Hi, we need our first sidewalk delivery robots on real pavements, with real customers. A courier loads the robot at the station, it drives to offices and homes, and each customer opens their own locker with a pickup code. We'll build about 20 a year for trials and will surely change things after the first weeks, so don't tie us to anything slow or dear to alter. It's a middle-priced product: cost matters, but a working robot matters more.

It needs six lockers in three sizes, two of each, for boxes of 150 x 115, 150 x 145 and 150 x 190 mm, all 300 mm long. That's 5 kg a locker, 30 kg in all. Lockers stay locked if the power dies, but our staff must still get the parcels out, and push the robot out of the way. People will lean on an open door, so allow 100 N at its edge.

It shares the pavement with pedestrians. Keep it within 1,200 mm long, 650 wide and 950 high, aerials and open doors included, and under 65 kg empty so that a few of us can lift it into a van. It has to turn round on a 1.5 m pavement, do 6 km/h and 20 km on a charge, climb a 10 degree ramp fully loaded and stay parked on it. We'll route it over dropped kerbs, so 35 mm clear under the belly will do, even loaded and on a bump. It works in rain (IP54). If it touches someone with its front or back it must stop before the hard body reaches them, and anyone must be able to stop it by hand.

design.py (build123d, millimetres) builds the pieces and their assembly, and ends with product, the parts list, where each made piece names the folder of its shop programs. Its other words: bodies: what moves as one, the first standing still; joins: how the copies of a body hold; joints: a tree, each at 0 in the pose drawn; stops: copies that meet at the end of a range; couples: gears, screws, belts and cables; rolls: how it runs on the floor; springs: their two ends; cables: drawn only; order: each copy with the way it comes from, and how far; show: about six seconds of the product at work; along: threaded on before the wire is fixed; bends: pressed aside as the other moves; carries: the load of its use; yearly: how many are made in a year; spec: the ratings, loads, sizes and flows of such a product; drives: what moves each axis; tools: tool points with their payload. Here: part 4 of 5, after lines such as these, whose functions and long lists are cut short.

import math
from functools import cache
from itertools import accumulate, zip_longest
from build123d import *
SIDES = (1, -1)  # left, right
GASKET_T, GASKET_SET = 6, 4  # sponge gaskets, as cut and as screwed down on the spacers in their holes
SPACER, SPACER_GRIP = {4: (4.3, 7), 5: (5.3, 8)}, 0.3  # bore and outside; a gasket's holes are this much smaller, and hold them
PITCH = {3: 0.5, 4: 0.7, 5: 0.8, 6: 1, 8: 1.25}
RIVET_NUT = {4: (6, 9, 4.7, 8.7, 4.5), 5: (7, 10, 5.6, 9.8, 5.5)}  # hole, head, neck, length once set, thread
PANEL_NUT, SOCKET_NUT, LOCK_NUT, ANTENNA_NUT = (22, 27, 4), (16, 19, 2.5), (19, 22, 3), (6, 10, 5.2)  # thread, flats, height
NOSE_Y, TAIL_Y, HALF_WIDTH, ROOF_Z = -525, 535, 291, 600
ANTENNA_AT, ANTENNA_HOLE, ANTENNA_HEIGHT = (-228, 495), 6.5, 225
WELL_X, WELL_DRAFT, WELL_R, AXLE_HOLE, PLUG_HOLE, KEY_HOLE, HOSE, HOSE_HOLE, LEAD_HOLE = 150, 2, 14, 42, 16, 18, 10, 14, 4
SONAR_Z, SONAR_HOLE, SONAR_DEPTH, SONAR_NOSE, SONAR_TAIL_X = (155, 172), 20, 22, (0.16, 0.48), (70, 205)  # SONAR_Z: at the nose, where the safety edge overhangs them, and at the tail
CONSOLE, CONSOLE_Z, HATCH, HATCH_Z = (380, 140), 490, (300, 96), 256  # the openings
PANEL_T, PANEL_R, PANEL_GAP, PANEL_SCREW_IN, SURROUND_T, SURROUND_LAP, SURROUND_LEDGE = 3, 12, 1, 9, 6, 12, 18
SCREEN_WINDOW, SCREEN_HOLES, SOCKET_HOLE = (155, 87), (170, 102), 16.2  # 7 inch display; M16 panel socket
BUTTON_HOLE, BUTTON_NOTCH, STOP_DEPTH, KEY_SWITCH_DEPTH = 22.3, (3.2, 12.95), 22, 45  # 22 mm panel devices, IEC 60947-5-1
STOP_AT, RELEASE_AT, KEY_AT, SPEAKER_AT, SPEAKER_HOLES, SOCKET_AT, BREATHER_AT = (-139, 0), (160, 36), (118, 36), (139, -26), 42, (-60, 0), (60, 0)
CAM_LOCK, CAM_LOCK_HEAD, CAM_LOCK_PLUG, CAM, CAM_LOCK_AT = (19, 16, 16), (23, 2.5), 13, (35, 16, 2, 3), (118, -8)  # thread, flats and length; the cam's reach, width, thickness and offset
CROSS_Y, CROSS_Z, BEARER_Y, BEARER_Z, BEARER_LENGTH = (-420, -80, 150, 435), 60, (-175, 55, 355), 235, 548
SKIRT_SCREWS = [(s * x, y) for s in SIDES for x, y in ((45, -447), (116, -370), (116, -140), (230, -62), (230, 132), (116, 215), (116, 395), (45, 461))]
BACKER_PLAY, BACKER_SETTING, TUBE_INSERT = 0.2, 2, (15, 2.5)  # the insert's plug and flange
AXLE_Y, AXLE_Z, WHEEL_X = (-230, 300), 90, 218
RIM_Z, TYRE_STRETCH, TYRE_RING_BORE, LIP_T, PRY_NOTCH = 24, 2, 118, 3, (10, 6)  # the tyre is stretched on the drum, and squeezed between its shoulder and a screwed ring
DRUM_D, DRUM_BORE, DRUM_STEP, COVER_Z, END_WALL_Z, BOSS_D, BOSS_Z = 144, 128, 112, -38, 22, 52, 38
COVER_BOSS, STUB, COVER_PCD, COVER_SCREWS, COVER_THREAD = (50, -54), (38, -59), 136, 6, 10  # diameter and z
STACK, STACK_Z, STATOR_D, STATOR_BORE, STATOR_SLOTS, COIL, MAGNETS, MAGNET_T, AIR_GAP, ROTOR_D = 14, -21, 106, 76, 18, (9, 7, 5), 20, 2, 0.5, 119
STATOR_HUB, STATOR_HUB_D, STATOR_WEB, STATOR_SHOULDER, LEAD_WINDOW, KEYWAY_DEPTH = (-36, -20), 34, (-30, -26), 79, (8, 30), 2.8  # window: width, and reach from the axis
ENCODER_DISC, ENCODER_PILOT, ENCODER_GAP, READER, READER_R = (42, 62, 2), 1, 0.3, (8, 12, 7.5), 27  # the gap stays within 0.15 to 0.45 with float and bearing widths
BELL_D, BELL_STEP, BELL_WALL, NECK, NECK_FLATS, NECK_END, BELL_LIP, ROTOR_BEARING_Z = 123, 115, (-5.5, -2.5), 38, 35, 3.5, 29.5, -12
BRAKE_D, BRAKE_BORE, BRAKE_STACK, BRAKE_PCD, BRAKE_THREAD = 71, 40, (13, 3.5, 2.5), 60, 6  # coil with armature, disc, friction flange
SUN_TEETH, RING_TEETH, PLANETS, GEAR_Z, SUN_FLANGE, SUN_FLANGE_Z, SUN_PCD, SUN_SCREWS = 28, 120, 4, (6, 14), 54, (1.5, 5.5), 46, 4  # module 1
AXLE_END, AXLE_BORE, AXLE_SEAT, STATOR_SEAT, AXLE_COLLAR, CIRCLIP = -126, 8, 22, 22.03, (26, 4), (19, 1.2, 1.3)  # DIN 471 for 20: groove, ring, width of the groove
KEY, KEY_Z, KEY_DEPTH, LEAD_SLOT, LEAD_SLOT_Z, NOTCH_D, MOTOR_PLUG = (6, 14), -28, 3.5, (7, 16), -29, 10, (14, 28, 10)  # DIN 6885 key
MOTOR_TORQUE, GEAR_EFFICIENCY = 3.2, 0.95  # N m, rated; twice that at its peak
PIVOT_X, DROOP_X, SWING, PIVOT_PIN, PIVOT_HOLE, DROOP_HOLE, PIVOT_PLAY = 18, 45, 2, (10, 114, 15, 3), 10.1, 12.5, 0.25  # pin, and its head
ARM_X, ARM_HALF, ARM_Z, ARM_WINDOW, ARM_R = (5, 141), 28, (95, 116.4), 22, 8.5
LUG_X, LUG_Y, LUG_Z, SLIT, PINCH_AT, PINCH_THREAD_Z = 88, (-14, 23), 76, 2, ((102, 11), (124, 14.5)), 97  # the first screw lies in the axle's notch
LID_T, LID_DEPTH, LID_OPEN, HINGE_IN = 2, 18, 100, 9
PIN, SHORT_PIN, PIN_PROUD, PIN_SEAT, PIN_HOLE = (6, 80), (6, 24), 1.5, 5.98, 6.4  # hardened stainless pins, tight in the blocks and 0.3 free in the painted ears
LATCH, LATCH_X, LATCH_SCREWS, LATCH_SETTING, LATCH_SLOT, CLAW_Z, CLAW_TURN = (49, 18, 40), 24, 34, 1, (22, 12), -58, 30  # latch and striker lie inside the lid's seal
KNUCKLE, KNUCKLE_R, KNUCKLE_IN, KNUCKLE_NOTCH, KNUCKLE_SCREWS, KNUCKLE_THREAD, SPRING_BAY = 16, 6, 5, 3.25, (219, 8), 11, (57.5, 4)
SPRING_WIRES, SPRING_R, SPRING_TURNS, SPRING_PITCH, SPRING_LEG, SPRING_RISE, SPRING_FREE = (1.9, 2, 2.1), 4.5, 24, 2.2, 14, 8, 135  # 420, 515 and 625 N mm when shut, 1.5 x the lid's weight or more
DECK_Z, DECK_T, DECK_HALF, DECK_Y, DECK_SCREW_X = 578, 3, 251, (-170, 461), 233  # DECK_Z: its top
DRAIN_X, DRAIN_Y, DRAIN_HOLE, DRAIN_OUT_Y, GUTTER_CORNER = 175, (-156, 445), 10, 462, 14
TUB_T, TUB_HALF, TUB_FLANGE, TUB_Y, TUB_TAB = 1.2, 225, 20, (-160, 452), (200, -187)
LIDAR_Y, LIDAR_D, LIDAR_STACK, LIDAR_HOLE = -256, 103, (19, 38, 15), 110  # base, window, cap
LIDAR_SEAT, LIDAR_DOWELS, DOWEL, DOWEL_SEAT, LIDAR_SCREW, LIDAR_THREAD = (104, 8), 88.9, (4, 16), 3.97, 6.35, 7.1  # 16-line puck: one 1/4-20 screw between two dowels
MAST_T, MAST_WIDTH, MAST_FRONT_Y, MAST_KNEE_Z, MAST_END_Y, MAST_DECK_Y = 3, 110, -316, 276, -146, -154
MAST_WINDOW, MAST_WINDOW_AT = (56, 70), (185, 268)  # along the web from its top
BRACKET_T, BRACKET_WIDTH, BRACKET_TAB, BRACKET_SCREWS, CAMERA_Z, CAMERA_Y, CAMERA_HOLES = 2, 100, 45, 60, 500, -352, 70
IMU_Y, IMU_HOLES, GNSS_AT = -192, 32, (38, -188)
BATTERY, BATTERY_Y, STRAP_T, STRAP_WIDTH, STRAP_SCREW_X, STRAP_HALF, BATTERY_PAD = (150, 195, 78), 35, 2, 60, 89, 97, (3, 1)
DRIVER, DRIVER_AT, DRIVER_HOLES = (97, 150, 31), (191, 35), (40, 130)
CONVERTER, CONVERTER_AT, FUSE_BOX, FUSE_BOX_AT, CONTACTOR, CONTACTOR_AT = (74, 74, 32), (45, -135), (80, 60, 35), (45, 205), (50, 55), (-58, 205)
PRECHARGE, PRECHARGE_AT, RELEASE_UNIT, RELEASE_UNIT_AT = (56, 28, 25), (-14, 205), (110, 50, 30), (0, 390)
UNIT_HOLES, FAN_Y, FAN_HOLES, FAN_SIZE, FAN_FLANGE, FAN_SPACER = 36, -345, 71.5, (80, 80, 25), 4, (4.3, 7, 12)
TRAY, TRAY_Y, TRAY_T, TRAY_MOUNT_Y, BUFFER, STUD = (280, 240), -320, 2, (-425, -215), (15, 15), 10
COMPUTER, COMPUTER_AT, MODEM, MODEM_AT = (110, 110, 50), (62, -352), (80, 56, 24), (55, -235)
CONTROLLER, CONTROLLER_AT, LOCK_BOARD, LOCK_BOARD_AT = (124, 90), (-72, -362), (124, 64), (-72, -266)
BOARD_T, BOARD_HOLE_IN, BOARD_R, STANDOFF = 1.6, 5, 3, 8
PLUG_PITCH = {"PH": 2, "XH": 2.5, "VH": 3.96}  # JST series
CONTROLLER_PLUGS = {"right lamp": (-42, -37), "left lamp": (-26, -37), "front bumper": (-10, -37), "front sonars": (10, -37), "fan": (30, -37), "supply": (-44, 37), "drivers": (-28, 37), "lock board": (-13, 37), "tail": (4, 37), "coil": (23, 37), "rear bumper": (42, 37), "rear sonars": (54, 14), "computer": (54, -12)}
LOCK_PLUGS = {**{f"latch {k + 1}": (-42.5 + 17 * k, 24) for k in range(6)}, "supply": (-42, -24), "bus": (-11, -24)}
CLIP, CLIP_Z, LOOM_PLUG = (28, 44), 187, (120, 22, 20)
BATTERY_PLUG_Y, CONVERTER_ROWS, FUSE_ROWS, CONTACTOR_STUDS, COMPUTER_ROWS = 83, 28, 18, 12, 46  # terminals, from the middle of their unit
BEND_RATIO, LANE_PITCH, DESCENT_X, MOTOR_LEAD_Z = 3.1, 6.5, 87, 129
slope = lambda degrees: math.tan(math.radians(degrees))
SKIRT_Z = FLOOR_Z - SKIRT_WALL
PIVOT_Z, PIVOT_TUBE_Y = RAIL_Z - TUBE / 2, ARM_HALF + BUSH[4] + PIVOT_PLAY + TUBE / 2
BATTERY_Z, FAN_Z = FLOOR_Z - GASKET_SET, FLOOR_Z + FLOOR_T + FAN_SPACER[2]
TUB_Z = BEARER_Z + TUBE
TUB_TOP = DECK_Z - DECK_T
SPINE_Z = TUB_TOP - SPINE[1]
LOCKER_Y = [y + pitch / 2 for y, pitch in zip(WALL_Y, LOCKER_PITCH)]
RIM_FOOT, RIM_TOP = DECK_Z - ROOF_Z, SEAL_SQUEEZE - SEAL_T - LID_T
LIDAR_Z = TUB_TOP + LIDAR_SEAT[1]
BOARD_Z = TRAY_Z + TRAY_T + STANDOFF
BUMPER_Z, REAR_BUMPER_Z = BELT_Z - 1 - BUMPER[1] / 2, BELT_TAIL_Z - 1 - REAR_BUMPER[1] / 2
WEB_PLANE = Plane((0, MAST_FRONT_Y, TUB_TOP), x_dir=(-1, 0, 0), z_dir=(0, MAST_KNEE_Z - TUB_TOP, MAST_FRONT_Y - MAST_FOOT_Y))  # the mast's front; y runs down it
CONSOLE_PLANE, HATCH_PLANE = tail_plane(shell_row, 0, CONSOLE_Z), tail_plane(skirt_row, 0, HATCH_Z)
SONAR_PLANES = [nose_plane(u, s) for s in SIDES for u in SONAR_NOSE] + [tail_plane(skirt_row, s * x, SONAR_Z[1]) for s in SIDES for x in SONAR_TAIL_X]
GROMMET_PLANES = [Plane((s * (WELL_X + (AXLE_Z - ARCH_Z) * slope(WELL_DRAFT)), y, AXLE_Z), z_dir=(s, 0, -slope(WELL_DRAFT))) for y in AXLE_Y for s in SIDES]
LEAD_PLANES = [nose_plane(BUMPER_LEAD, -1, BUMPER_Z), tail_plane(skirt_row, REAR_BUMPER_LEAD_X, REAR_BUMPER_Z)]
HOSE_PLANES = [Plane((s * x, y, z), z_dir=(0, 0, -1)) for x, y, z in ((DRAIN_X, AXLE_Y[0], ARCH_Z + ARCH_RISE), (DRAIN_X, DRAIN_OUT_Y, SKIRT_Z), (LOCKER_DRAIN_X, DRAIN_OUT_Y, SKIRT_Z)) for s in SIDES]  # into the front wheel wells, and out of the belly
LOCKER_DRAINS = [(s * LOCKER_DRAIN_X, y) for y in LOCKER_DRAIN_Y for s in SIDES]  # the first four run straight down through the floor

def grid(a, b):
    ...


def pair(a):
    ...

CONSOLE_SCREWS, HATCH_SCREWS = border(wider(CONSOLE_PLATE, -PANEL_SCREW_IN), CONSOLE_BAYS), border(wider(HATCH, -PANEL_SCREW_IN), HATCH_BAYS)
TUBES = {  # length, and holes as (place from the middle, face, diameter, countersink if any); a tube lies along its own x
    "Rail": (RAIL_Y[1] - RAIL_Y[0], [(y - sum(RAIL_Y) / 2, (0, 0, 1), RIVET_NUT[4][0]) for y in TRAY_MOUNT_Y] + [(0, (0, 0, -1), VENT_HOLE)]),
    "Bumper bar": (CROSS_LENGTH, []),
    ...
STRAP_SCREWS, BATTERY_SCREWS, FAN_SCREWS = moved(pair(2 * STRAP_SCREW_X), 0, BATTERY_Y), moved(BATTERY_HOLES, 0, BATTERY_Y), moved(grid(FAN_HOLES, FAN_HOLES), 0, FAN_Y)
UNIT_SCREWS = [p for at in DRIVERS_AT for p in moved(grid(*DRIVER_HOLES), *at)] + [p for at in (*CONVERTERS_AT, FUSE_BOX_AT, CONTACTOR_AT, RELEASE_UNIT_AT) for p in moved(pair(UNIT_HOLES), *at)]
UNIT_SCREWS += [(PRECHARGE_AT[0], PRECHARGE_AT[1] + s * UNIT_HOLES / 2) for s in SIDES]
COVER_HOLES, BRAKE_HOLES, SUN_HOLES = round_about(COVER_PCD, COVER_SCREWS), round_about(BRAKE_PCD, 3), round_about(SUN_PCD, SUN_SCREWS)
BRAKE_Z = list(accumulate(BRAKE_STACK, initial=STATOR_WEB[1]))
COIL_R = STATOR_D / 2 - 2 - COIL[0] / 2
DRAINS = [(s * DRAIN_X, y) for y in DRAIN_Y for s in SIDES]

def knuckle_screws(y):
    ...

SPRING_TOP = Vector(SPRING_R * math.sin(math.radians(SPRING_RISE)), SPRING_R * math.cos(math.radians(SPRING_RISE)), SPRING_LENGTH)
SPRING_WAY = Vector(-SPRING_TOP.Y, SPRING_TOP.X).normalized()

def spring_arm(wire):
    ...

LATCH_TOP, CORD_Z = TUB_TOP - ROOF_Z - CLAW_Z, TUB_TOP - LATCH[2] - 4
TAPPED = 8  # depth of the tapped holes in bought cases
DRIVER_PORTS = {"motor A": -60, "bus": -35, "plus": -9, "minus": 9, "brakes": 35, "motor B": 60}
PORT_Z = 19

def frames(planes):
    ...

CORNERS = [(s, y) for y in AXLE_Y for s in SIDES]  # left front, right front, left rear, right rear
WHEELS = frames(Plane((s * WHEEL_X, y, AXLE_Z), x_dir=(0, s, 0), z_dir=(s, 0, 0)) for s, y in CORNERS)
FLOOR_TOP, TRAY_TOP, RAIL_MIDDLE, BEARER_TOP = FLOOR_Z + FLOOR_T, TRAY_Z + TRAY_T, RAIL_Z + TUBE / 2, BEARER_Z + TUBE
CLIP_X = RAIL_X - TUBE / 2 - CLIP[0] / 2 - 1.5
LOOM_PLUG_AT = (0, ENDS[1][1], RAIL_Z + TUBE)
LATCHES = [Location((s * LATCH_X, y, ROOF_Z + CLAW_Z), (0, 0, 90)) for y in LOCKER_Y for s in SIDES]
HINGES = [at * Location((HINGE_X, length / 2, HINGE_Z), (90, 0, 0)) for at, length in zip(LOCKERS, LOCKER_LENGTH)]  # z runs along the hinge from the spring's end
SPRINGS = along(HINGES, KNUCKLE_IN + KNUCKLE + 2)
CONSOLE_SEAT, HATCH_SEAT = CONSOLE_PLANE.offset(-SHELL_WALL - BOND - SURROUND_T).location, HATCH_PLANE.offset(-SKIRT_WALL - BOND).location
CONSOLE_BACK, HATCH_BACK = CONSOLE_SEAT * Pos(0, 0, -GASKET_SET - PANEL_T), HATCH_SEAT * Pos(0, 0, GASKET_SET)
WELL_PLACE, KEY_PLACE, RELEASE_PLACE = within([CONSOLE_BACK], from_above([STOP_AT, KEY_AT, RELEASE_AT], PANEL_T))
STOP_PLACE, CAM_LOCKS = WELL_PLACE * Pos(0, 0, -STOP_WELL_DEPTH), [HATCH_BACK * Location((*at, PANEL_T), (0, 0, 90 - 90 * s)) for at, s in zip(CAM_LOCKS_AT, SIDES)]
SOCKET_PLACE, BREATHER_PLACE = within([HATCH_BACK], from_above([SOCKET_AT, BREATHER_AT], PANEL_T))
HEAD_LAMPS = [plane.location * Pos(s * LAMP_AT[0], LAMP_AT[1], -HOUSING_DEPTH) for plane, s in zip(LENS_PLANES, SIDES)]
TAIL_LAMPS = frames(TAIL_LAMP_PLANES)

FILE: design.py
# ---------------------------------------------------------------- the harness
# 36 V, 40 A   battery > fuse box (40 A) > contactor > both drivers (each held to 20 A from the pack), back to the minus bar; 6 mm2 from the battery, 4 mm2 to each driver.
#              The precharge unit lies across the contactor, and fills the drivers through 47 ohm before that closes. The fuses are electronic: the key resets them.
#              Each driver feeds its side's two motors (9 A, 18 A peak) and opens their brakes (24 V 0.3 A each): phases, Hall sensors, thermistor, encoder and brake in one lead, plugged at the axle's end.
# 12 V, 10 A   fuse box (10 A) > left converter > computer (2.5 A), which feeds and reads lidar, camera, inertial unit, satellite receiver, modem, screen and speaker.
# 12 V, 10 A   fuse box (10 A) > right converter > lock board (six latches, 0.4 A each, and their door switches)
#              and controller (contactor coil 0.35 A, precharge relay, drivers' enable, fan 0.2 A, four lamps 0.35 A, eight ultrasonic sensors).
# 24 V, 1.2 A  fuse box (3 A) > brake release unit, which has cells of its own > release key switch > both drivers' release inputs, joined to the brake coils by diodes.
#              While the service key is held against its spring the robot can be pushed: after a stop, switched off, or with a flat pack.
# 5 V, 0.1 A   a regulator on each board, for its logic. The controller talks to the drivers and the lock board by RS-485, to the computer by a serial lead.
# Stop loop    both bumper strips feed two channels, each through its own contact of the stop button. One is the contactor's coil, with the watchdog in series;
#              the other is the drivers' enable, without which they give no torque and the brakes close. The contactor's mirror contact is read before each start.
#              Watchdog and processor cut the enable together with the coil, so the brakes close even while rolling motors feed the drivers.
#              To back off, the controller can bridge the one strip that is pressed, for the 3 s that a capacitor allows; never the stop button.
#              The strips are the last resort at a creep: lidar and ultrasonic sensors slow the robot to 0.08 m/s before anything is near.
#              If one of these sensors reports a fault or falls silent, the controller cuts coil and enable, as a pressed strip does.
# Key, charge  the key switch turns the pack's protection board on; the charge socket (42 V, 4 A) goes through the fuse box (5 A) to the pack's charge plug.
# A lead of several cores is one cable, a splice or daisy chain ends on its unit, and the 150 mm of slack that lets the battery down and the shell up is left out

POLES, WHEEL_NAMES = ("red", "black"), ("left front", "right front", "left rear", "right rear")


def xyz(v):
    return [round(c, 4) + 0.0 for c in Vector(v)]


def point(frame, *at):
    return xyz((frame * Pos(*at)).position)


def cable(d, colour, *corners, start=(), on="chassis"):
    """Straight runs between the corners, joined by bends of a little over three diameters' radius. on: the body that carries it; start: the bodies of its first points, where they differ."""
    corners = [Vector(p) for p in corners]
    ways = [(b - a).normalized() for a, b in zip(corners, corners[1:])]
    through = [(corners[0], ways[0])]
    for corner, a, b in zip(corners[1:], ways, ways[1:]):
        back = max(BEND_RATIO * d * slope(a.get_angle(b) / 2), 1)
        through += [(corner - a * back, a), (corner + b * back, b)]
    return {"d": d, "finish": f"{colour} rubber", "through": [[body, xyz(p), xyz(w)] for (p, w), body in zip_longest(through + [(corners[-1], ways[-1])], start, fillvalue=on)]}


def riser(at, z):
    """From a plug that faces up, to the height z."""
    return [at, (*tuple(at)[:2], z)]


def behind(frame, depth, x=0, y=0, run=16):
    """Into the back of a unit that reaches depth behind its panel."""
    return [point(frame, x, y, -depth - run), point(frame, x, y, -depth)]


def lane(side, k):
    """x and z of place k in the clips: power runs on the left, signals on the right."""
    return side * (CLIP_X + (1.5 - k // 5) * LANE_PITCH), CLIP_Z + (2 - k % 5) * LANE_PITCH


def trunk(d, colour, start, side, k, ends, finish):
    """Up from a plug to its lane, along that from one y to another, and on through the points of finish."""
    x, z = lane(side, k)
    return cable(d, colour, *riser(start, z), (x, ends[0], z), (x, ends[1], z), *finish(z))


def board_plug(board, plugs, name):
    return (board[0] + plugs[name][0], board[1] + plugs[name][1], BOARD_Z + BOARD_T)


def driver_port(side, port):
    """Down between battery and rail, and into a driver."""
    y, z = DRIVER_AT[1] + side * DRIVER_PORTS[port], FLOOR_TOP + PORT_Z
    return [(side * DESCENT_X, y, z), (side * (DRIVER_AT[0] - DRIVER[0] / 2 - 4), y, z)]


def power_cables():
    pack = lambda x: (x, BATTERY_Y + BATTERY_PLUG_Y, BATTERY_Z + BATTERY[2] + 8)
    fused, minus_bar = (lambda x, s=s: (FUSE_BOX_AT[0] + x, FUSE_BOX_AT[1] + s * FUSE_ROWS, FLOOR_TOP + FUSE_BOX[2] + 4) for s in (-1, 1))
    stud = lambda s: (CONTACTOR_AT[0] + s * CONTACTOR_STUDS, CONTACTOR_AT[1], FLOOR_TOP + CONTACTOR[1] + 8)
    converter = lambda side, end, x=0: (side * CONVERTER_AT[0] + x, CONVERTER_AT[1] + end * CONVERTER_ROWS, FLOOR_TOP + CONVERTER[2] + 4)
    bridge = lambda d, colour, a, b, z: cable(d, colour, *riser(a, z), *riser(b, z)[::-1])
    leads = [bridge(5, "red", pack(48), fused(28), 164), bridge(5, "black", pack(32), minus_bar(16), 164), bridge(5, "red", fused(-28), stud(1), 142), bridge(5, "orange", pack(-24), fused(-17.5), 164)]
    for s in SIDES:
        for k, (colour, start, port) in enumerate((("red", stud(-1), "plus"), ("black", minus_bar(8 * s - 16), "minus"))):
            way = driver_port(s, port)
            leads.append(trunk(4, colour, start, s, 3 + k, (130, way[0][1]), lambda z: way))
        leads.append(trunk(5, "grey", fused(7 * s), 1, 13 + (s > 0), (130, -50), lambda z: riser(converter(s, 1), z)[::-1]))
    leads += [bridge(4, "grey", converter(-1, -1, x), board_plug(*board, "supply"), z) for x, z, board in ((-8, 218, (CONTROLLER_AT, CONTROLLER_PLUGS)), (8, 212, (LOCK_BOARD_AT, LOCK_PLUGS)))]
    leads.append(cable(4, "grey", *riser(converter(1, -1), 212), (CONVERTER_AT[0], -225, 212), *riser(computer_port(0), 242)[::-1]))
    leads.append(trunk(5, "orange", fused(17.5), 1, 15, (250, 420), lambda z: [(point(SOCKET_PLACE, 0, 0, -46)[0], 470, z), point(SOCKET_PLACE, 0, 0, -46), point(SOCKET_PLACE, 0, 0, -14)]))
    leads += [bridge(2.5, "red", Vector(stud(s)) + (0, -4.5 * s, 0), precharge_port(-s), z) for s, z in ((1, 134), (-1, 150))]
    release = lambda x: (RELEASE_UNIT_AT[0] + x, RELEASE_UNIT_AT[1], FLOOR_TOP + RELEASE_UNIT[2] + 4)
    leads += [bridge(3, "grey", minus_bar(28), release(14), 150), cable(3, "grey", *riser(release(0), loom_entry(2)[0][2]), loom_entry(2)[1])]
    for s in SIDES:
        way = driver_port(s, "brakes")
        leads.append(trunk(3, "grey", release(40 * s), s, 2, (378, way[0][1]), lambda z: way))
    return leads + [trunk(3, "grey", pack(-16), 1, 16, (170, 385), lambda z: loom_entry(4))]


def precharge_port(k):
    return (PRECHARGE_AT[0], PRECHARGE_AT[1] + 16 * k, FLOOR_TOP + PRECHARGE[2] + 4)


def computer_port(k):
    return (COMPUTER_AT[0] - 42 + 12 * k, COMPUTER_AT[1] + COMPUTER_ROWS, TRAY_TOP + COMPUTER[2] + 4)


def loom_entry(k):
    x, y, z = 22 * k - 44, LOOM_PLUG_AT[1] - LOOM_PLUG[1] / 2, LOOM_PLUG_AT[2] + LOOM_PLUG[2] / 2
    return [(x, y - 30, z), (x, y, z)]


def hub_leads():
    """In a wheel's own axes: from windings, read head and brake through the carrier's window and the axle's slot, and side by side along its bore, each in a braided sleeve against chafing."""
    (back, front), reach = STATOR_WEB, LEAD_WINDOW[1]
    return (
        (4, "black", [(0, COIL_R - (COIL[0] + 3) / 2 + 0.1, back - 2.2), (0, reach - 3, back - 2.2), (0, STATOR_HUB_D / 2, front - 2.2), (0, -1.7, front - 2.2)]),  # phases, Hall sensors and thermistor
        (2, "grey", [(-READER_R, READER[1] / 2, back - 3), (-READER_R, 22, back - 3), (-2.5, 22, back - 3), (-1, 2, back - 2.5)]),
        (1.5, "blue", [(2.9, BRAKE_BORE / 2 + 3, front), (2.9, BRAKE_BORE / 2, back - 1), (1.6, 2, back - 2)]),
    )


def wheel_cables():
    leads = []
    for name, wheel, (s, y) in zip(WHEEL_NAMES, WHEELS, CORNERS):
        way, arm, plug = driver_port(s, "motor A" if s * y < 0 else "motor B"), name + " arm", AXLE_END - MOTOR_PLUG[1]
        turn = point(wheel, 0, 0, (PIVOT_X + DROOP_X) / 2 - WHEEL_X)  # the lead rises between the arm's two pins
        leads += [cable(d, colour, *(point(wheel, *p) for p in corners), point(wheel, *corners[-1][:2], AXLE_END + MOTOR_PLUG[2]), on=arm) for d, colour, corners in hub_leads()]
        leads.append(cable(6, "black", point(wheel, 0, 0, plug), turn, (turn[0], y, MOTOR_LEAD_Z), (s * DESCENT_X, y - math.copysign(75, y), MOTOR_LEAD_Z), *riser(way[0], MOTOR_LEAD_Z)[::-1], way[1], start=[arm] * 3))
    return leads


def controller_cables():
    plug = lambda name: board_plug(CONTROLLER_AT, CONTROLLER_PLUGS, name)
    first, over = BEARER_Y[0] - 35, BOARD_Z + 35
    coil = (CONTACTOR_AT[0], CONTACTOR_AT[1] - 17, FLOOR_TOP + CONTACTOR[1] + 4)
    front, rear = (behind(at, 0) for at in frames(LEAD_PLANES))
    leads = [trunk(3, "grey", plug("drivers"), s, 5, (first, driver_port(s, "bus")[0][1]), lambda z: driver_port(s, "bus")) for s in SIDES]
    leads += [
        trunk(3, "grey", plug("coil"), -1, 15, (first, 140), lambda z: riser(coil, z)[::-1]),
        trunk(4, "grey", plug("tail"), -1, 10, (first, 385), lambda z: loom_entry(0)),
        trunk(3, "yellow", plug("rear bumper"), -1, 0, (first, 420), lambda z: [(-140, 445, z + 20), (-150, 485, z + 30), (rear[0][0], 485, 290), point(LEAD_PLANES[1].location, 0, 0, -40), rear[1]]),
        trunk(3, "grey", plug("rear sonars"), -1, 1, (first, 420), lambda z: [(-140, 445, z - 10), (-150, 478, z - 20), *behind(SONAR_PLANES[7].location, SONAR_DEPTH)]),
        cable(3, "grey", *riser(plug("front sonars"), over), (-140, -425, over), *behind(SONAR_PLANES[3].location, SONAR_DEPTH)),
        cable(3, "yellow", *riser(plug("front bumper"), BUMPER_Z), *front),
        cable(3, "grey", *riser(Vector(coil) + (3, 0, 0), 158), *riser(precharge_port(0), 158)[::-1]),
        cable(3, "grey", *riser(plug("lock board"), over), *riser(board_plug(LOCK_BOARD_AT, LOCK_PLUGS, "bus"), over)[::-1]),
        cable(3, "grey", *riser(plug("computer"), 232), *riser((computer_port(0)[0], COMPUTER_AT[1] - COMPUTER_ROWS, computer_port(0)[2]), 232)[::-1]),
        cable(2, "black", *riser(plug("fan"), over), (plug("fan")[0], -447, over), (plug("fan")[0], -447, 100), (0, FAN_Y - 52, 100), (0, FAN_Y - 52, FAN_Z + 12), (0, FAN_Y + 0.5 - FAN_SIZE[1] / 2, FAN_Z + 12)),
    ]
    for name, at in zip(("left lamp", "right lamp"), HEAD_LAMPS):
        leads += [cable(1.8, colour, *riser(Vector(plug(name)) + (s * PLUG_PITCH["VH"] / 2, 0, 0), 250 + s), *behind(at, 9, 0, 2 * s)) for colour, s in zip(POLES, SIDES)]
    for chain, runs in (((3, 2, 0, 1), (16, 34, 34, 16)), ((7, 6, 4, 5), (10.5,) * 4)):  # behind the nose's posts, and between the tail's posts and the skirt
        ways = [behind(SONAR_PLANES[k].location, SONAR_DEPTH, run=run) for k, run in zip(chain, runs)]
        leads += [cable(3, "grey", *a[::-1], *b) for a, b in zip(ways, ways[1:])]
    return leads


def computer_cables():
    modem = lambda x: (MODEM_AT[0] + x, MODEM_AT[1], TRAY_TOP + MODEM[2] + 4)
    leads = [
        cable(4, "black", *riser(computer_port(1), 236), (10, -250, 236), (lane(1, 10)[0], -205, lane(1, 10)[1]), (lane(1, 10)[0], 385, lane(1, 10)[1]), *loom_entry(3)),
        cable(3, "black", *riser(computer_port(2), 232), *riser(modem(0), 232)[::-1]),
        cable(3, "black", *riser(modem(-20), 206), (lane(-1, 16)[0], -205, 206), (lane(-1, 16)[0], -190, lane(-1, 16)[1]), (lane(-1, 16)[0], 385, lane(-1, 16)[1]), *loom_entry(1)),
    ]
    sensors = ((23, IMU_Y, TUB_TOP - MAST_T - 8), (LIDAR_D / 2, LIDAR_Y, LIDAR_Z + 6), (GNSS_AT[0] + 14, GNSS_AT[1], TUB_TOP + 6))
    for k, (x, y, z) in enumerate(sensors):
        edge = MAST_WIDTH / 2 + 8 + 5 * k
        leads.append(cable(4 if k == 1 else 3, "black", (x, y, z), (edge, y, z), (edge, y, 440), (edge, -215, 310), *riser(computer_port(4 + k), 250)[::-1]))
    socket = (65, CAMERA_Y + 16, CAMERA_Z + 15)
    return leads + [cable(4, "black", socket, (65, -300, socket[2]), (78, -215, 310), *riser(computer_port(7), 250)[::-1])]


def latch_cables():
    """Through the mast's lower window, up the front wall and along the spine."""
    leads = []
    for k, latch in enumerate(LATCHES):
        x, z, y, side = 4 * k - 10, SPINE_Z + 6, latch.position.Y, math.copysign(LATCH_X - 5, latch.position.X)
        window = [point(WEB_PLANE.location, -x, MAST_WINDOW_AT[1], out) for out in (25, -25)]
        leads.append(cable(3, "grey", *riser(board_plug(LOCK_BOARD_AT, LOCK_PLUGS, f"latch {k + 1}"), 250), *window, (x, -165, 400), (x, -165, z), (x, y - 55, z), (side, y - 25, z), (side, y, z), (side, y, TUB_TOP - LATCH[2])))
    return leads


def release_cords():
    """One for each row, through the levers of its three latches, and tied behind the locked service hatch."""
    ends = [point(HATCH_SEAT, -s * LATCH_X, (HATCH[1] - SURROUND_LEDGE) / 2, -SURROUND_T) for s in SIDES]
    return [cable(1.5, "yellow", (x, LOCKER_Y[0] + LATCH_SCREWS / 2, CORD_Z), (x, y - 34, CORD_Z), (x, y - 34, z), (x, y, z)) for x, y, z in ends]


def shell_cables():
    """All that is in the tail of the shell hangs on the loom plug."""
    antenna = Pos(*ANTENNA_AT, ROOF_Z)
    ends = [(3, "grey", way) for way in (behind(antenna, 12), behind(KEY_PLACE, KEY_SWITCH_DEPTH), behind(CONSOLE_BACK, 16, 0, -35), behind(CONSOLE_BACK, 30, *SPEAKER_AT), behind(STOP_PLACE, STOP_DEPTH), behind(RELEASE_PLACE, KEY_SWITCH_DEPTH))]
    ends += [(1.8, colour, behind(at, 20, 2 * s)) for at in TAIL_LAMPS for colour, s in zip(POLES, SIDES)]
    ends.sort(key=lambda end: end[2][1][0])
    return [cable(d, colour, *riser((11 * k - 49.5, LOOM_PLUG_AT[1], LOOM_PLUG_AT[2] + LOOM_PLUG[2]), 350), (way[0][0], 475, 390), *way) for k, (d, colour, way) in enumerate(ends)]


def drain_hoses():
    """From the gutter and from each locker's floor, past the electrics and out of the hull."""
    gutter = [cable(HOSE, "black", (x, y, DECK_Z - 20), (x, y, 520), (x, plane.origin.Y, 400), plane.origin) for (x, y), plane in zip(DRAINS, HOSE_PLANES)]
    top = TUB_Z + TUB_T - 20
    straight = [cable(HOSE, "black", (*at, top), (*at, SKIRT_Z)) for at in LOCKER_DRAINS[:4]]
    return gutter + straight + [cable(HOSE, "black", (x, y, top), (x, y, 210), (x, DRAIN_OUT_Y, 130), (x, DRAIN_OUT_Y, SKIRT_Z)) for x, y in LOCKER_DRAINS[4:]]


CABLES = power_cables() + wheel_cables() + controller_cables() + computer_cables() + latch_cables() + release_cords() + shell_cables() + drain_hoses()

# ---------------------------------------------------------------- the product

STEEL, SHEET, BAR = "mild steel S235", "aluminium 5052-H32", "aluminium 6061-T6"
SIZES = ("Small", "Medium", "Large")
LOCKER_NAMES = [f"{side} {size.lower()}" for size in SIZES for side in ("left", "right")]

MADE = {  # material and finish
    **dict.fromkeys(TUBES, (STEEL, "black paint")),
    **dict.fromkeys(["Floor", "Electronics tray", "Locker tub", "Cross wall", "Divider", "Spine", "Deck", "Mast", "Camera bracket", "Lidar seat", "Battery tray", "Battery strap", "Jack pad", "Tyre ring", "Nose backer", "Tail backer"], (SHEET, "aluminium")),
    **dict.fromkeys(["Service hatch", "Console"], (SHEET, "black paint")),
    **dict.fromkeys(["Hub", "Hub cover", "Axle clamp", "Hinge block"], (BAR, "black anodised aluminium")),
    **dict.fromkeys([*(f"{size} lid" for size in SIZES), "Striker", "Ear plate"], (SHEET, "white paint")),
    **dict.fromkeys([*(f"{size} rim" for size in SIZES), "Left lamp housing", "Right lamp housing", "Shell foot", "Belt clip", "Gutter corner"], ("PA12", "black plastic")),
    **dict.fromkeys([*(f"{size} seal" for size in SIZES), "Battery pad", "Console gasket", "Hatch gasket", "Battery gasket"], ("foam", "black rubber")),  # closed-cell EPDM sponge, squeezed 28 to 33%
    **dict.fromkeys([f"{size} spring" for size in SIZES], ("stainless spring steel 301", "stainless steel")),
    **dict.fromkeys(["Left lens", "Right lens"], ("acrylic", "#2c090e plastic")),
    **dict.fromkeys(["Controller board", "Lock board"], ("FR4", "green")),
    **dict.fromkeys(["Skirt", "Hatch surround", "Console surround"], ("ABS", "black plastic")),
    "Shell": ("ASA", "white paint"), "Pane": ("PC", "#120b0e plastic"), "Wheel cap": ("PA12", "white paint"),  # the pane is smoked, and the camera looks through it
    "Axle": ("alloy steel 42CrMo4", "zinc steel"), "Rotor bell": (BAR, "aluminium"), "Clamp pad": ("rubber NR", "black rubber"),
    "Stator carrier": (BAR, "aluminium"), "Planet carrier": ("steel C45", "steel"), "Roof bow": (BAR, "aluminium"), "Stop well": ("PA12", "yellow paint"),
}
STANDARD = {  # machine screws without a lock nut are set with medium thread locker; those through gutter, tub, floor, hatch and the battery's tray with sealant
    "ISO4762 M8x35": ["Clamp bolt"], "ISO4762 M6x16": ["Backer screw"], "ISO4762 M6x12": ["Shell screw"], "ISO4762 M4x12": ["Cover screw"], "DIN6799 8": ["Pivot clip"],
    "ISO7380 M5x16": ["Floor screw", "Tub screw", "Mast foot screw", "Battery screw"], "ISO7380 M5x8": ["Skirt screw", "Strap screw"], "ISO7380 M4x25": ["Fan screw"], "ISO7380 M4x12": ["Hinge screw", "Hatch screw", "Console screw"],
    "ISO7380 M4x10": ["Unit screw", "Latch screw", "Inertial unit screw", "Tyre screw"], "ISO7380 M4x6": ["Deck screw"], "ISO7380 M3x8": ["Board screw", "Screen screw", "Brake screw"],
    "ISO7380 M4x8": ["Computer screw", "Mast head screw", "Bracket screw", "Camera screw"], "TAPPING 3.5x13": ["Rim screw"], "ISO10642 M3x10": ["Sun screw"],
    "ISO2338 4x16": ["Lidar dowel"], "ISO4032 M6": ["Antenna nut"], "ISO10511 M4": ["Fan nut", "Tray nut"], "ISO7089 M6": ["Lidar washer", "Backer washer"],
    "CLINCH M5": ["Clinch nut"], "CLINCH M4": ["Deck nut", "Mast nut"], "STANDOFF M3x10": ["Standoff"], "INSERT M6x12": ["Insert"], "INSERT M4x6": ["Hatch insert", "Console insert"],
    "BEARING 6203": ["Bearing inner ring", "Bearing outer ring"], "BEARING 6202": ["Hub bearing inner ring", "Hub bearing outer ring"],
    "BEARING 6804": ["Rotor bearing inner ring", "Rotor bearing outer ring"], "ORING 124x2": ["O-ring"],
}
WEATHERPROOF = {"ISO7380": "stainless steel", "TAPPING": "stainless steel", "ISO4762": "zinc steel", "ISO2338": "stainless steel"}
MOTOR = "frameless outer-rotor brushless motor 119 x 14, stator bore 76, 20 poles of N35SH, 3 Hall sensors, thermistor, 36 V 9 A, 3.2 N m, 6.4 N m peak, 860 rpm"
ENCODER, BRAKE = "magnetic encoder kit 62 mm, 1024 pulses, 5 V, read head 0.5 off and 0.5 aside at most", "slim spring-applied hollow-shaft brake 71 x 19, 2.5 N m, released by 24 V 7 W"
GEARS = "planetary gear set for hub motors, without carrier, module 1, flanged sun 28, four planets 46 on bearings and 8 mm pins, ring 120, knurled outside for a bore of 127, 40 N m, greased"
LIDAR, FAN = "16-line lidar puck 103 x 72 with scan motor, 10 Hz, 12 V 8 W", "axial fan 80 x 80 x 25 with brushless motor, 12 V 2 W, 64 m3/h"
SLAM_LATCH = "slam latch with sprung claw, release motor and release lever, 12 V 0.4 A pulse, locked without power, with door switch"
RELEASE_SWITCH, SEALANT = "sealed key switch for a 22 mm hole, spring return, 1 NO, 3 A", "polyurethane glazing sealant, black, as a bead of 4 x 2.4"
STOP_BUTTON, KEY_SWITCH = "latching emergency stop button for a 22 mm hole, short body, 2 NC, 3 A", "key switch for a 22 mm hole, 2 positions, 1 NO, 3 A"
HATCH_LOCK = "weatherproof cam lock 19 x 16, cam 35, offset 3, 2 keys, keyed alike"


def thread(male, d, pitch, start, end):
    return {"male": male, "d": d, "pitch": pitch, "from": list(start), "to": list(end)}


def tapped(points, d=4, start=0, end=TAPPED):
    return [thread(False, d, PITCH[d], (*p, start), (*p, end)) for p in points]


def shank(d, pitch, length):
    return [thread(True, d, pitch, (0, 0, 0), (0, 0, -length))]


def unit(name, material, finish, grams, threads=()):
    return {"bought": name, "material": material, "finish": finish, "grams": grams, **({"threads": threads} if threads else {})}


UNITS = {
    "Stator": unit(MOTOR, "electrical steel M400-50A", "steel", 330), "Stator windings": unit(MOTOR, "copper", "copper", 270),
    "Rotor": unit(MOTOR, "steel", "steel", 230),
    "Sun gear": unit(GEARS, "steel", "steel", 60), "Planet": unit(GEARS, "PA6", "white plastic", 30), "Ring gear": unit(GEARS, "steel", "steel", 180),
    "Shim": unit("shim ring 15 x 21 x 0.5, steel, DIN 988", "steel", "steel", 0.7),
    "Encoder disc": unit(ENCODER + ", disc", "steel", "steel", 20), "Encoder reader": unit(ENCODER + ", read head", "PC", "black plastic", 2),
    "Brake body": unit(BRAKE, "steel", "black paint", 330, tapped(BRAKE_HOLES, 3, BRAKE_Z[0], BRAKE_Z[0] + BRAKE_THREAD)),
    "Brake disc": unit(BRAKE, "phenolic laminate", "dark grey plastic", 12),
    "Tyre": unit("solid rubber tyre 180 x 49, to be stretched on a 144 mm drum", "rubber NR", "black rubber", 500),
    "Circlip": {**unit("shaft circlip DIN 471 20 x 1.2, groove 19 x 1.3", "spring steel", "blackened steel", 1.3), "flexible": True},
    "Motor plug": unit("sealed in-line hub motor plug 14 mm, keyed, 3 x 20 A and 12 signal pins, with its seal for an 8 mm bore", "TPU", "black plastic", 15),
    "Pivot bush": unit("flanged composite bush 10 x 12 x 12, flange 18", "steel", "steel", 4),
    "Pivot pin": unit("headed pin 10 x 114, ground h8, with a groove for an E-clip, zinc-plated steel", "steel C45", "zinc steel", 74),
    "Hinge pin": unit("dowel pin 6 x 80, hardened martensitic stainless steel, ground m6", "steel", "stainless steel", 18),
    "Short hinge pin": unit("dowel pin 6 x 24, hardened martensitic stainless steel, ground m6", "steel", "stainless steel", 5),
    "Stator key": unit("parallel key DIN6885 A 6 x 6 x 14, steel C45", "steel C45", "steel", 4),
    "Shaft seal": unit("rotary shaft seal 17 x 30 x 7, type A, nbr", "rubber NBR", "black rubber", 7),
    "Battery": unit("lithium-ion pack 36 V 24.5 Ah 882 Wh, 40 A, 10S7P of 3.5 Ah cells, with protection board, thermistor and thermal fuse", "ABS", "blue plastic", 3900),
    "Motor driver": unit("dual brushless servo driver 24-48 V, 2 x 15 A, 30 A peak, RS-485, with safe torque off, two brake outputs and a brake release input", "aluminium", "black anodised aluminium", 430, tapped(grid(*DRIVER_HOLES))),
    "Converter": unit("DC-DC converter 36 V to 12 V 10 A, potted", "aluminium", "aluminium", 290, tapped(pair(UNIT_HOLES))),
    "Fuse box": unit("sealed electronic fuse box 58 V with minus bar and booted studs: 40 A, 10 A, 10 A, 5 A, 3 A", "PA6", "black plastic", 180, tapped(pair(UNIT_HOLES))),
    "Contactor": unit("sealed DC contactor 48 V 100 A with mirror contact and booted studs, coil 12 V 4 W", "PA6", "black plastic", 200, tapped(pair(UNIT_HOLES))),
    "Precharge unit": unit("precharge module 48 V, potted: 47 ohm 25 W behind a relay, coil 12 V 0.4 W", "aluminium", "aluminium", 70, tapped(pair(UNIT_HOLES))),
    "Brake release unit": unit("back-up supply 24 V 2 A, charged from 36 V, with its own 15 Wh cells, protection board and thermistor", "ABS", "dark grey plastic", 260, tapped(pair(UNIT_HOLES))),
    "Fan spacer": unit("round spacer M4 x 12, bore 4.3, outside 7, aluminium", "aluminium", "aluminium", 0.8),
    "Fan frame": unit(FAN, "PBT-GF30", "black plastic", 45), "Fan rotor": unit(FAN, "PBT-GF30", "black plastic", 30),
    "Computer": unit("vision computer with graphics processor, 12 V 30 W", "aluminium", "dark grey paint", 700, tapped(grid(80, 80))),
    "Modem": unit("4G modem, USB, 5 V 3 W", "aluminium", "aluminium", 140, tapped(pair(UNIT_HOLES))),
    "Lidar base": unit(LIDAR, "aluminium", "black paint", 330, [thread(False, LIDAR_SCREW, 1.27, (0, 0, 0), (0, 0, LIDAR_THREAD))]),
    "Lidar head": unit(LIDAR, "aluminium", "black paint", 330), "Lidar window": unit(LIDAR, "PC", "#0d0b0e plastic", 35), "Lidar cap": unit(LIDAR, "aluminium", "aluminium", 135),
    "Stereo camera": unit("stereo camera, 120 mm base, USB, 5 V 2 W", "aluminium", "black paint", 160, tapped(pair(CAMERA_HOLES))),
    "Inertial unit": unit("nine-axis inertial unit, USB, 5 V 0.4 W", "aluminium", "orange paint", 45, tapped(pair(IMU_HOLES))),
    "Satellite receiver": unit("satellite receiver with patch antenna, USB, 5 V 0.3 W, self-adhesive", "ABS", "black plastic", 20),
    "Ultrasonic sensor": unit("flush ultrasonic sensor 20 mm in a rubber sleeve, 12 V, single-wire bus", "rubber EPDM", "black plastic", 12),
    "Bumper strip": unit("self-adhesive safety edge 30 x 25, cut to length, to bend to a radius of 230 mm, normally closed, switches at 3 mm and 30 N, 14 mm of overtravel", "rubber EPDM", "black rubber", 275),
    "Rear bumper strip": unit("self-adhesive safety edge 30 x 25, cut to length, normally closed, switches at 3 mm and 30 N, 14 mm of overtravel", "rubber EPDM", "black rubber", 170),
    "Belt seal": unit("self-adhesive hollow D-strip 5 x 8, EPDM sponge, cut to length", "foam", "black rubber", 35),
    "Gutter seal": unit("self-adhesive strip 10 x 10, soft closed-cell EPDM sponge, cut to length", "foam", "black rubber", 30),
    "Locker seams": unit("polyurethane seam sealant, grey, as a fillet of 5", "rubber", "grey rubber", 125),
    "Tube insert": unit("threaded tube insert M6 for square tube 25 x 1.5, ribbed, glass-filled polyamide with a brass bush", "PA6", "black plastic", 12, tapped([(0, 0)], 6, 0, -sum(TUBE_INSERT))),
    **{name: unit(f"round spacer M{d} x {GASKET_SET}, bore {SPACER[d][0]}, outside {SPACER[d][1]}, aluminium", "aluminium", "aluminium", 0.3) for name, d in (("Console spacer", 4), ("Hatch spacer", 4), ("Battery spacer", 5))},
    "Cam lock": unit(HATCH_LOCK, "zinc", "chrome", 20, shank(CAM_LOCK[0], 1, CAM_LOCK[2])), "Cam lock plug": unit(HATCH_LOCK, "zinc", "chrome", 15), "Lock cam": unit(HATCH_LOCK, "steel", "zinc steel", 10),
    "Cam lock nut": unit("thin panel nut M19x1, hexagon 22, 3 thick, brass", "brass C360", "nickel", 3, [thread(False, LOCK_NUT[0], 1, (0, 0, 0), (0, 0, LOCK_NUT[2]))]),
    "Pane bead": unit(SEALANT, "rubber", "black rubber", 15), "Left lens bead": unit(SEALANT, "rubber", "black rubber", 6), "Right lens bead": unit(SEALANT, "rubber", "black rubber", 6),
    "Breather": unit("membrane vent plug M16x1, IP67", "PA6", "black plastic", 4, shank(16, 1, 10)),
    "Antenna": unit("4G whip antenna 225 mm, M6 stud with O-ring", "stainless steel 304", "black paint", 18, shank(6, 1, 12)),
    "Touch screen": unit("7 inch touch screen with gasket, USB, 12 V 5 W", "glass", "#0c0d10 plastic", 330, tapped(grid(*SCREEN_HOLES), 3, 0, -TAPPED)),
    "Speaker": unit("weatherproof speaker 52 mm, 8 ohm 3 W", "ABS", "black plastic", 60, tapped(grid(SPEAKER_HOLES, SPEAKER_HOLES), 3, 0, -6)),
    "Head lamp": unit("screw-in LED bulb M22 with a wide-angle lens, leads at its base, 12 V 1 W", "PC", "white plastic", 20, [thread(True, 22, 1.5, (0, 0, 0), (0, 0, 12))]),
    "Tail lamp": unit("LED marker lamp 22 mm with gasket, red, 12 V 1 W", "PC", "#8c1016 plastic", 20, shank(22, 1.5, 20)),
    "Stop button": unit(STOP_BUTTON, "PA6", "yellow plastic", 45, shank(22, 1.5, 14)), "Stop button head": unit(STOP_BUTTON, "PA6", "red plastic", 15),
    "Key switch": unit(KEY_SWITCH, "zinc", "chrome", 60, shank(22, 1.5, 14)), "Key barrel": unit(KEY_SWITCH, "zinc", "chrome", 15),
    "Release switch": unit(RELEASE_SWITCH, "zinc", "chrome", 60, shank(22, 1.5, 14)), "Release barrel": unit(RELEASE_SWITCH, "zinc", "chrome", 15),
    "Charge socket": unit("sealed charging socket for a 16 mm hole, 3 female contacts, 7 A", "zinc", "chrome", 12, shank(16, 1, 10)),
    "Panel nut": unit("thin panel nut M22x1.5, hexagon 27, 4 thick, brass", "brass C360", "nickel", 8, [thread(False, 22, 1.5, (0, 0, 0), (0, 0, PANEL_NUT[2]))]),
    "Socket nut": unit("thin panel nut M16x1, hexagon 19, 2.5 thick, brass", "brass C360", "nickel", 2, [thread(False, 16, 1, (0, 0, 0), (0, 0, SOCKET_NUT[2]))]),
    "Latch case": unit(SLAM_LATCH, "steel", "zinc steel", 85, tapped(pair(LATCH_SCREWS), 4, LATCH_TOP, LATCH_TOP - TAPPED)),
    "Latch claw": unit(SLAM_LATCH, "steel", "zinc steel", 6),
    "Loom plug": unit("sealed 28-way plug and socket, keyed, on a self-adhesive base", "PA6", "black plastic", 70),
    "Cable clip": unit("self-adhesive cable saddle 28 x 44", "PA6", "black plastic", 3),  # it opens at one side
    "Rubber buffer": unit("rubber buffer mount 15 x 15 M4, two studs 10 mm", "rubber NR", "black rubber", 8, shank(4, PITCH[4], STUD) + [thread(True, 4, PITCH[4], (0, 0, BUFFER[1]), (0, 0, BUFFER[1] + STUD))]),  # its steel plates and studs are one piece with the rubber
    "Axle grommet": {**unit("diaphragm boot, hole 42, bore 16.5, 6 mm of side travel", "rubber EPDM", "black rubber", 5), "flexible": True},
    "Blanking grommet": unit("blanking grommet, hole 16", "rubber EPDM", "black rubber", 1), "Floor grommet": unit("open grommet, hole 14, bore 10, for a 5 mm wall", "rubber EPDM", "black rubber", 1),
    "Hose grommet": unit("open grommet, hole 14, bore 10", "rubber EPDM", "black rubber", 1), "Key plug": unit("blanking grommet, hole 18, for a 5 mm wall", "rubber EPDM", "black rubber", 2.5),
    "Lidar seal": unit("edge grommet, hole 110, bore 100.5", "rubber EPDM", "black rubber", 8),
    "Drain spigot": unit("drain spigot, hole 10, for 8 mm hose", "PA6", "black plastic", 1),
    **{name: unit(f"blind rivet nut M{d}, {head} head, steel, set in a wall of 0.5 to 3", "steel", "zinc steel", grams, tapped([(0, 0)], d, RIVET_NUT[d][4] - RIVET_NUT[d][3], -RIVET_NUT[d][3])) for name, d, head, grams in (("Rivet nut", 5, "flat", 2), ("Flush rivet nut", 5, "small countersunk", 1.6), ("Small rivet nut", 4, "flat", 1.4))},
    "Lidar screw": unit("socket cap screw 1/4-20 x 3/4", "stainless steel 304", "stainless steel", 6, shank(LIDAR_SCREW, 1.27, 19)),
    "Blind rivet": {**unit("sealed blind rivet 3.2 x 6, dome head", "aluminium", "aluminium", 0.4), "set": True},
}
PLANNED_THREADS = {
    "Hub": tapped(COVER_HOLES, 4, COVER_Z, COVER_Z + COVER_THREAD) + tapped(COVER_HOLES, 4, RIM_Z, RIM_Z - COVER_THREAD), "Rotor bell": tapped(SUN_HOLES, 3, SUN_FLANGE_Z[0], BELL_WALL[0]),
    "Axle clamp": tapped(PINCH_AT, 8, PINCH_THREAD_Z, ARM_Z[1]), "Hinge block": tapped(knuckle_screws(0), 4, RIM_FOOT, RIM_FOOT + KNUCKLE_THREAD),
}


def copies(name, last, first=1):
    return [f"{name}-{k}" for k in range(first, last + 1)]


def share(name, each, k):
    """The copies that belong to wheel or locker k, counted from 0."""
    return copies(name, each * (k + 1), each * k + 1)


def of_locker(piece, k):
    return f"{SIZES[k // 2]} {piece}-{k % 2 + 1}"


def way(frame, direction=(0, 0, 1)):
    return xyz((frame * Pos(direction)).position - frame.position)


def put(names, direction=None, travel=30):
    return {"put": [names] if isinstance(names, str) else names, **({"from": xyz(direction), "travel": travel} if direction else {})}


def group(name, steps, direction, travel):
    return [{"group": name, "steps": steps}, put("@" + name, direction, travel)]


UP, DOWN, FORE, AFT = (0, 0, 1), (0, 0, -1), (0, -1, 0), (0, 1, 0)
FLOOR_NUTS = len(SKIRT_SCREWS + BATTERY_SCREWS)
BODIES, JOINS, JOINTS, DRIVES, COUPLES, STOPS, BENDS, LID_SPRINGS = {"chassis": ["Rail-1"]}, [], [], [], [], [], [], []


def join(kind, names, to):
    """Joins each copy to one piece, or shares the copies out evenly, in order, among several pieces."""
    JOINS.extend([name, to if isinstance(to, str) else to[k * len(to) // len(names)], kind] for k, name in enumerate(names))


def frame_steps():
    rails = copies("Rail", 2)
    for name, count in (("Post", 8), ("Upright", 6)):
        join("weld", copies(name, count), rails * (count // 2))
    join("weld", copies("Post", 8), copies("Cross member", 4))
    join("weld", copies("Upright", 6), copies("Bearer", 3))
    end_posts = copies("Nose post", 2) + copies("Tail post", 2)
    join("weld", end_posts, copies("Bumper bar", 2))
    join("press", copies("Tube insert", 4), end_posts)
    for rail_name in rails:
        join("weld", copies("Bumper bar", 2) + copies("Pivot tube", 4), rail_name)
    join("crimp", copies("Rivet nut", 8), copies("Cross member", 4))
    join("crimp", copies("Flush rivet nut", 6), copies("Bearer", 3))
    join("crimp", copies("Rivet nut", 10, 9), "Bearer-1")
    join("crimp", copies("Small rivet nut", 4), rails * 2)
    join("glue", copies("Cable clip", 6), copies("Upright", 6))
    join("glue", ["Loom plug-1"], "Bumper bar-2")
    return [
        put("Cross member-1"), put(copies("Post", 2), UP), put(rails, UP), put(copies("Post", 8, 3), DOWN), put(copies("Cross member", 4, 2), DOWN), put(copies("Bumper bar", 2), UP),
        put(copies("Pivot tube", 4), DOWN), put(copies("Upright", 6), UP), put(copies("Bearer", 3), UP), put(end_posts, UP), put(copies("Tube insert", 4), UP),
        put(copies("Rivet nut", 8), DOWN), put(copies("Flush rivet nut", 6) + copies("Small rivet nut", 4), UP), put(copies("Rivet nut", 10, 9), FORE),
        put("Loom plug-1", UP), put(copies("Cable clip", 6)[::2], (-1, 0, 0)), put(copies("Cable clip", 6)[1::2], (1, 0, 0)),
    ]


def arm_steps(k):
    """One swing arm between its two tubes. The robot's weight sets it on its pad."""
    name, n, (s, y) = WHEEL_NAMES[k] + " arm", k + 1, CORNERS[k]
    arm, pad, bushes, pins = f"Axle clamp-{n}", f"Clamp pad-{n}", share("Pivot bush", 2, k), share("Pivot pin", 2, k)
    BODIES[name] = [arm, pad, *bushes, *share("Clamp bolt", 2, k)]
    JOINTS.append({"name": name, "type": "hinge", "on": "chassis", "moves": name, "at": [s * PIVOT_X, y, PIVOT_Z], "axis": [0, -s, 0], "range": [-SWING, SWING], "holds_by": "load"})  # up over a bump, down into a dip
    STOPS.extend([{"joint": name, "at": SWING, "between": [arm, f"Rail-{k % 2 + 1}"]}, {"joint": name, "at": -SWING, "between": [arm, pins[1]]}])
    BENDS.extend([[pad, f"Rail-{k % 2 + 1}"], [f"Axle grommet-{n}", f"Axle-{n}"]])
    join("glue", [pad], arm)
    join("press", bushes, arm)
    return [*group(name, [put(arm), put(bushes[0], AFT), put(bushes[1], FORE), put(pad, UP)], DOWN, 60), put(pins, FORE, 120), put(share("Pivot clip", 2, k), UP, 15)]


def floor_steps():
    join("press", copies("Clinch nut", FLOOR_NUTS), "Floor-1")
    join("glue", copies("Jack pad", 4), "Floor-1")
    BODIES["fan rotor"] = ["Fan rotor-1"]  # it draws the hull's air over the cool floor, and blows it up through the tray
    JOINTS.append({"name": "fan", "type": "hinge", "on": "chassis", "moves": "fan rotor", "at": [0, FAN_Y, FAN_Z], "axis": list(UP)})
    DRIVES.append({"joint": "fan", "by": ["Fan frame-1", "Fan rotor-1"], "rated": 0.004, "peak": 0.008, "speed": 18000})
    floor = [
        put("Floor-1"), put(copies("Clinch nut", FLOOR_NUTS), UP),
        put([*copies("Motor driver", 2), *copies("Converter", 2), "Fuse box-1", "Contactor-1", "Precharge unit-1", "Brake release unit-1", *copies("Fan spacer", 4)], UP), put(["Fan frame-1", "Fan rotor-1"], UP), put(copies("Unit screw", len(UNIT_SCREWS)), DOWN),
        put(copies("Fan screw", 4), DOWN), *({"put": [f"Fan nut-{k + 1}"], "path": [[0, 0, 7], [x, y, 0]]} for k, (x, y) in enumerate(grid(30, 30))),
    ]
    return [*group("floor", floor, DOWN, 120), put(copies("Floor screw", 8), DOWN), put(copies("Jack pad", 4), DOWN)]


def tray_steps():
    join("press", copies("Standoff", 8), "Electronics tray-1")
    tray = [
        put("Electronics tray-1"), put(copies("Standoff", 8), DOWN), put(["Computer-1", "Modem-1"], UP), put(copies("Computer screw", 6), DOWN),
        put(["Controller board-1", "Lock board-1"], UP), put(copies("Board screw", 8), UP),
    ]
    return [put(copies("Rubber buffer", 4), UP), *group("tray", tray, UP, 120), put(copies("Tray nut", 4), UP)]


def battery_steps():
    """It is charged in place. It goes in last, from below, and comes out by eight screws with the robot raised 40 on its jack pads."""
    join("press", copies("Clinch nut", FLOOR_NUTS + 2, FLOOR_NUTS + 1), "Battery strap-1")
    join("glue", ["Battery pad-1", "Battery gasket-1"], ["Battery-1", "Battery tray-1"])
    strap = group("strap", [put("Battery strap-1"), put(copies("Clinch nut", FLOOR_NUTS + 2, FLOOR_NUTS + 1), UP, 90)], UP, 100)
    pack = [put("Battery tray-1"), put("Battery gasket-1", UP), put(copies("Battery spacer", len(BATTERY_SCREWS)), UP), put("Battery-1", UP, 40), put("Battery pad-1", UP), *strap, put(copies("Strap screw", 2), DOWN)]
    return [*group("battery", pack, DOWN, 160), put(copies("Battery screw", len(BATTERY_SCREWS)), DOWN)]


def skirt_steps():
    join("glue", ["Hatch surround-1", "Bumper strip-1", "Rear bumper strip-1", "Belt seal-1"], "Skirt-1")
    join("glue", ["Skirt-1"], "Floor-1")  # a bed of butyl, which seals it; the screws hold it
    join("press", copies("Hatch insert", len(HATCH_SCREWS)), "Hatch surround-1")  # melted in
    join("press", copies("Ultrasonic sensor", 8), "Skirt-1")
    join("snap", copies("Key plug", 8) + copies("Floor grommet", 4), "Floor-1")
    for name, count in (("Axle grommet", 4), ("Hose grommet", 6), ("Blanking grommet", 6)):
        join("snap", copies(name, count), "Skirt-1")
    skirt = [put("Skirt-1"), put("Hatch surround-1", -HATCH_PLANE.z_dir), put(copies("Hatch insert", len(HATCH_SCREWS)), HATCH_PLANE.z_dir)]
    skirt += [put(f"{name}-{k + 1}", plane.z_dir) for name, planes in (("Ultrasonic sensor", SONAR_PLANES), ("Axle grommet", GROMMET_PLANES), ("Hose grommet", HOSE_PLANES)) for k, plane in enumerate(planes)]
    skirt += [put("Bumper strip-1", FORE, 280), put("Rear bumper strip-1", AFT), {"put": ["Belt seal-1"], "in_place": "wound"}]
    backers = [put(["Nose backer-1", "Tail backer-1"], UP), put(copies("Backer washer", 4), UP), put(copies("Backer screw", 4), UP)]
    return [*group("skirt", skirt, DOWN, 320), put(copies("Skirt screw", len(SKIRT_SCREWS)), DOWN), put(copies("Floor grommet", 4), DOWN), *backers]


def hatch_steps():
    """A quarter turn of the key swings each cam up, clear of the surround."""
    out, count, cases, plugs, cams = HATCH_PLANE.z_dir, len(HATCH_SCREWS), copies("Cam lock", 2), copies("Cam lock plug", 2), copies("Lock cam", 2)
    join("glue", ["Hatch gasket-1"], "Service hatch-1")
    for k, (name, s) in enumerate(zip(("right hatch lock", "left hatch lock"), SIDES)):
        BODIES[name] = [plugs[k], cams[k]]
        JOINTS.append({"name": name, "type": "hinge", "on": "chassis", "moves": name, "at": xyz(CAM_LOCKS[k].position), "axis": xyz(out * s), "range": [0, 90], "holds_by": [cases[k], plugs[k]]})
    hatch = [put("Service hatch-1"), put(["Charge socket-1", "Breather-1"], out), put(cases + plugs, out), put([*copies("Socket nut", 2), *copies("Cam lock nut", 2)], -out), put("Hatch gasket-1", -out), put(copies("Hatch spacer", count), -out)]
    return [*group("hatch", hatch, out, 30), put(copies("Hatch screw", count), out), *({"put": [cam], "path": [[0, -15, 0], [-45 * s, 0, 0], [0, -30, 0], [0, 0, 150]]} for cam, s in zip(cams, SIDES))]


def wheel_steps(k):
    """One geared hub motor round a fixed, hollow axle: the rotor's sun drives the hub's ring through planets on a fixed carrier.
    13 N m rated and 26 peak, where a turn on the spot at full load takes 11 on paving and 14.5 on the grippiest concrete; the brake holds 11."""
    corner, n, out = WHEEL_NAMES[k], k + 1, Vector(way(WHEELS[k]))
    name, arm, ratio = corner + " wheel", corner + " arm", RING_TEETH / SUN_TEETH
    one = lambda *pieces: [f"{piece}-{n}" for piece in pieces]
    axle_name, hub_name, cover, cup, spider, bell = one("Axle", "Hub", "Hub cover", "Stator carrier", "Planet carrier", "Rotor bell")
    inner, outer, planets, sun_screws = share("Rotor bearing inner ring", 2, k), share("Rotor bearing outer ring", 2, k), share("Planet", PLANETS, k), share("Sun screw", SUN_SCREWS, k)
    BODIES[arm] += one("Axle", "Motor plug", "Stator key", "Stator", "Stator windings", "Encoder reader", "Brake body", "Circlip", "Shim", "Bearing inner ring", "Hub bearing inner ring") + [cup, spider, *planets, *inner, *share("Brake screw", 3, k)]
    BODIES[name] = one("Hub", "Ring gear", "Encoder disc", "Hub cover", "Shaft seal", "O-ring", "Tyre", "Tyre ring", "Wheel cap", "Bearing outer ring", "Hub bearing outer ring") + share("Cover screw", COVER_SCREWS, k) + share("Tyre screw", COVER_SCREWS, k)
    BODIES[corner + " rotor"] = one("Rotor bell", "Rotor", "Sun gear", "Brake disc") + outer + sun_screws
    JOINTS.extend({"name": body, "type": "hinge", "on": arm, "moves": body, "at": xyz(WHEELS[k].position), "axis": [1, 0, 0]} for body in (name, corner + " rotor"))
    COUPLES.append({"follows": corner + " rotor", "drive": name, "ratio": -ratio, "between": one("Sun gear", "Ring gear"), "unit": True})
    DRIVES.append({"joint": name, "by": one("Stator", "Rotor"), "rated": round(MOTOR_TORQUE * ratio * GEAR_EFFICIENCY), "peak": round(2 * MOTOR_TORQUE * ratio * GEAR_EFFICIENCY), "speed": 1200, "brake": True})
    join("glue", one("Rotor", "Encoder disc", "Encoder reader", "Stator"), [bell, cover, cup, cup])
    join("press", one("Stator carrier", "Motor plug"), axle_name)
    join("press", planets, spider)
    join("press", one("Ring gear", "Tyre", "Hub bearing outer ring", "Bearing outer ring", "Shaft seal") + outer, [hub_name, hub_name, hub_name, cover, cover, bell, bell])
    join("snap", one("Wheel cap", "Circlip"), [hub_name, axle_name])
    join("clamp", [axle_name], f"Axle clamp-{n}")
    rotor = [put(bell), put([inner[1], outer[1]], -out, 40), put([inner[0], outer[0]], -out), put(one("Rotor"), -out)]
    stator = [put(cup), put(one("Stator", "Stator windings"), out), put(one("Brake body", "Brake disc"), out), put(share("Brake screw", 3, k), -out), put(one("Encoder reader"), -out)]
    motor = [put(axle_name), put(one("Stator key"), DOWN), *group(corner + " stator", stator, -out, 130)]  # now the three leads are drawn into the axle
    motor += [*group(corner + " rotor", rotor, out, 70), put(one("Circlip"), out, 40), put(one("Sun gear"), out, 40), put(sun_screws, out)]
    closing = [put(cover), put(one("Bearing inner ring", "Bearing outer ring"), out), put(one("Encoder disc"), out), put(one("Shaft seal"), -out), put(one("O-ring"), out)]
    wheel = [put(hub_name), put(one("Hub bearing inner ring", "Hub bearing outer ring"), -out, 80), put(one("Shim"), -out, 70)]
    wheel += [*group(corner + " planets", [put(spider), put(planets, -out)], -out, 70), put(one("Ring gear"), -out, 70)]
    wheel += [*group(corner + " motor", motor, -out, 80), *group(corner + " cover", closing, -out, 110), put(share("Cover screw", COVER_SCREWS, k), -out), put(one("Motor plug"), -out)]
    wheel += [put(one("Tyre"), out, 70), put(one("Tyre ring"), out), put(share("Tyre screw", COVER_SCREWS, k), out)]
    return [*group(name, wheel, out, 240), put(share("Clamp bolt", 2, k), DOWN, 70), put(share("Key plug", 2, k), DOWN)]  # the screws are drawn to 20 N m


def locker_steps(k):
    """One lid on its two blocks. Its spring lifts it to the stop as soon as the latch lets go."""
    name, n, hinge, spring, wire = LOCKER_NAMES[k], k + 1, HINGES[k], SPRINGS[k], SPRING_WIRES[k // 2]
    lid_name, rim_name, spring_name, claw, striker_name = of_locker("lid", k), of_locker("rim", k), of_locker("spring", k), f"Latch claw-{n}", f"Striker-{n}"
    blocks, plates, pins, ahead = share("Hinge block", 2, k), share("Ear plate", 2, k), [f"Hinge pin-{n}", f"Short hinge pin-{n}"], Vector(way(hinge))
    BODIES.update({name + " lid": [lid_name, striker_name, *plates], name + " claw": [claw]})
    JOINTS.append({"name": name + " latch", "type": "hinge", "on": "chassis", "moves": name + " claw", "at": xyz(LATCHES[k].position), "axis": way(LATCHES[k], FORE), "range": [0, CLAW_TURN]})
    JOINTS.append({"name": name + " lid", "type": "hinge", "on": "chassis", "moves": name + " lid", "at": xyz(hinge.position), "axis": xyz(-ahead), "range": [0, LID_OPEN], "after": {name + " latch": CLAW_TURN}, "holds_by": [claw, striker_name]})
    DRIVES.append({"joint": name + " latch", "by": [f"Latch case-{n}", claw], "rated": 0.5, "peak": 0.8, "speed": 120})
    STOPS.append({"joint": name + " lid", "at": LID_OPEN, "between": [lid_name, blocks[0]]})
    LID_SPRINGS.append({"copy": spring_name, "from": ["chassis", point(spring, -SPRING_LEG, -SPRING_R, 0)], "to": [name + " lid", point(spring, SPRING_TOP + SPRING_WAY * spring_arm(wire))]})
    join("weld", [striker_name, *plates], lid_name)  # spot welds, filled before painting
    join("glue", [of_locker("seal", k)], rim_name)
    join("glue", [rim_name], "Deck-1")  # a bed of silicone, which seals it; the screws hold it
    join("press", pins, blocks)
    steps = [put(rim_name), put(of_locker("seal", k), UP), put([*blocks, spring_name], UP), *group(name + " lid", [put(lid_name), put([striker_name, *plates], DOWN)], UP, 60), put(pins[0], -ahead, PIN[1] + 5), put(pins[1], ahead)]
    return [{"group": name + " locker", "steps": steps}, {"put": [f"@{name} locker"], "path": [[0, 2.7, 0], [0, 2, 0.7], [0, 0, 60]]}]
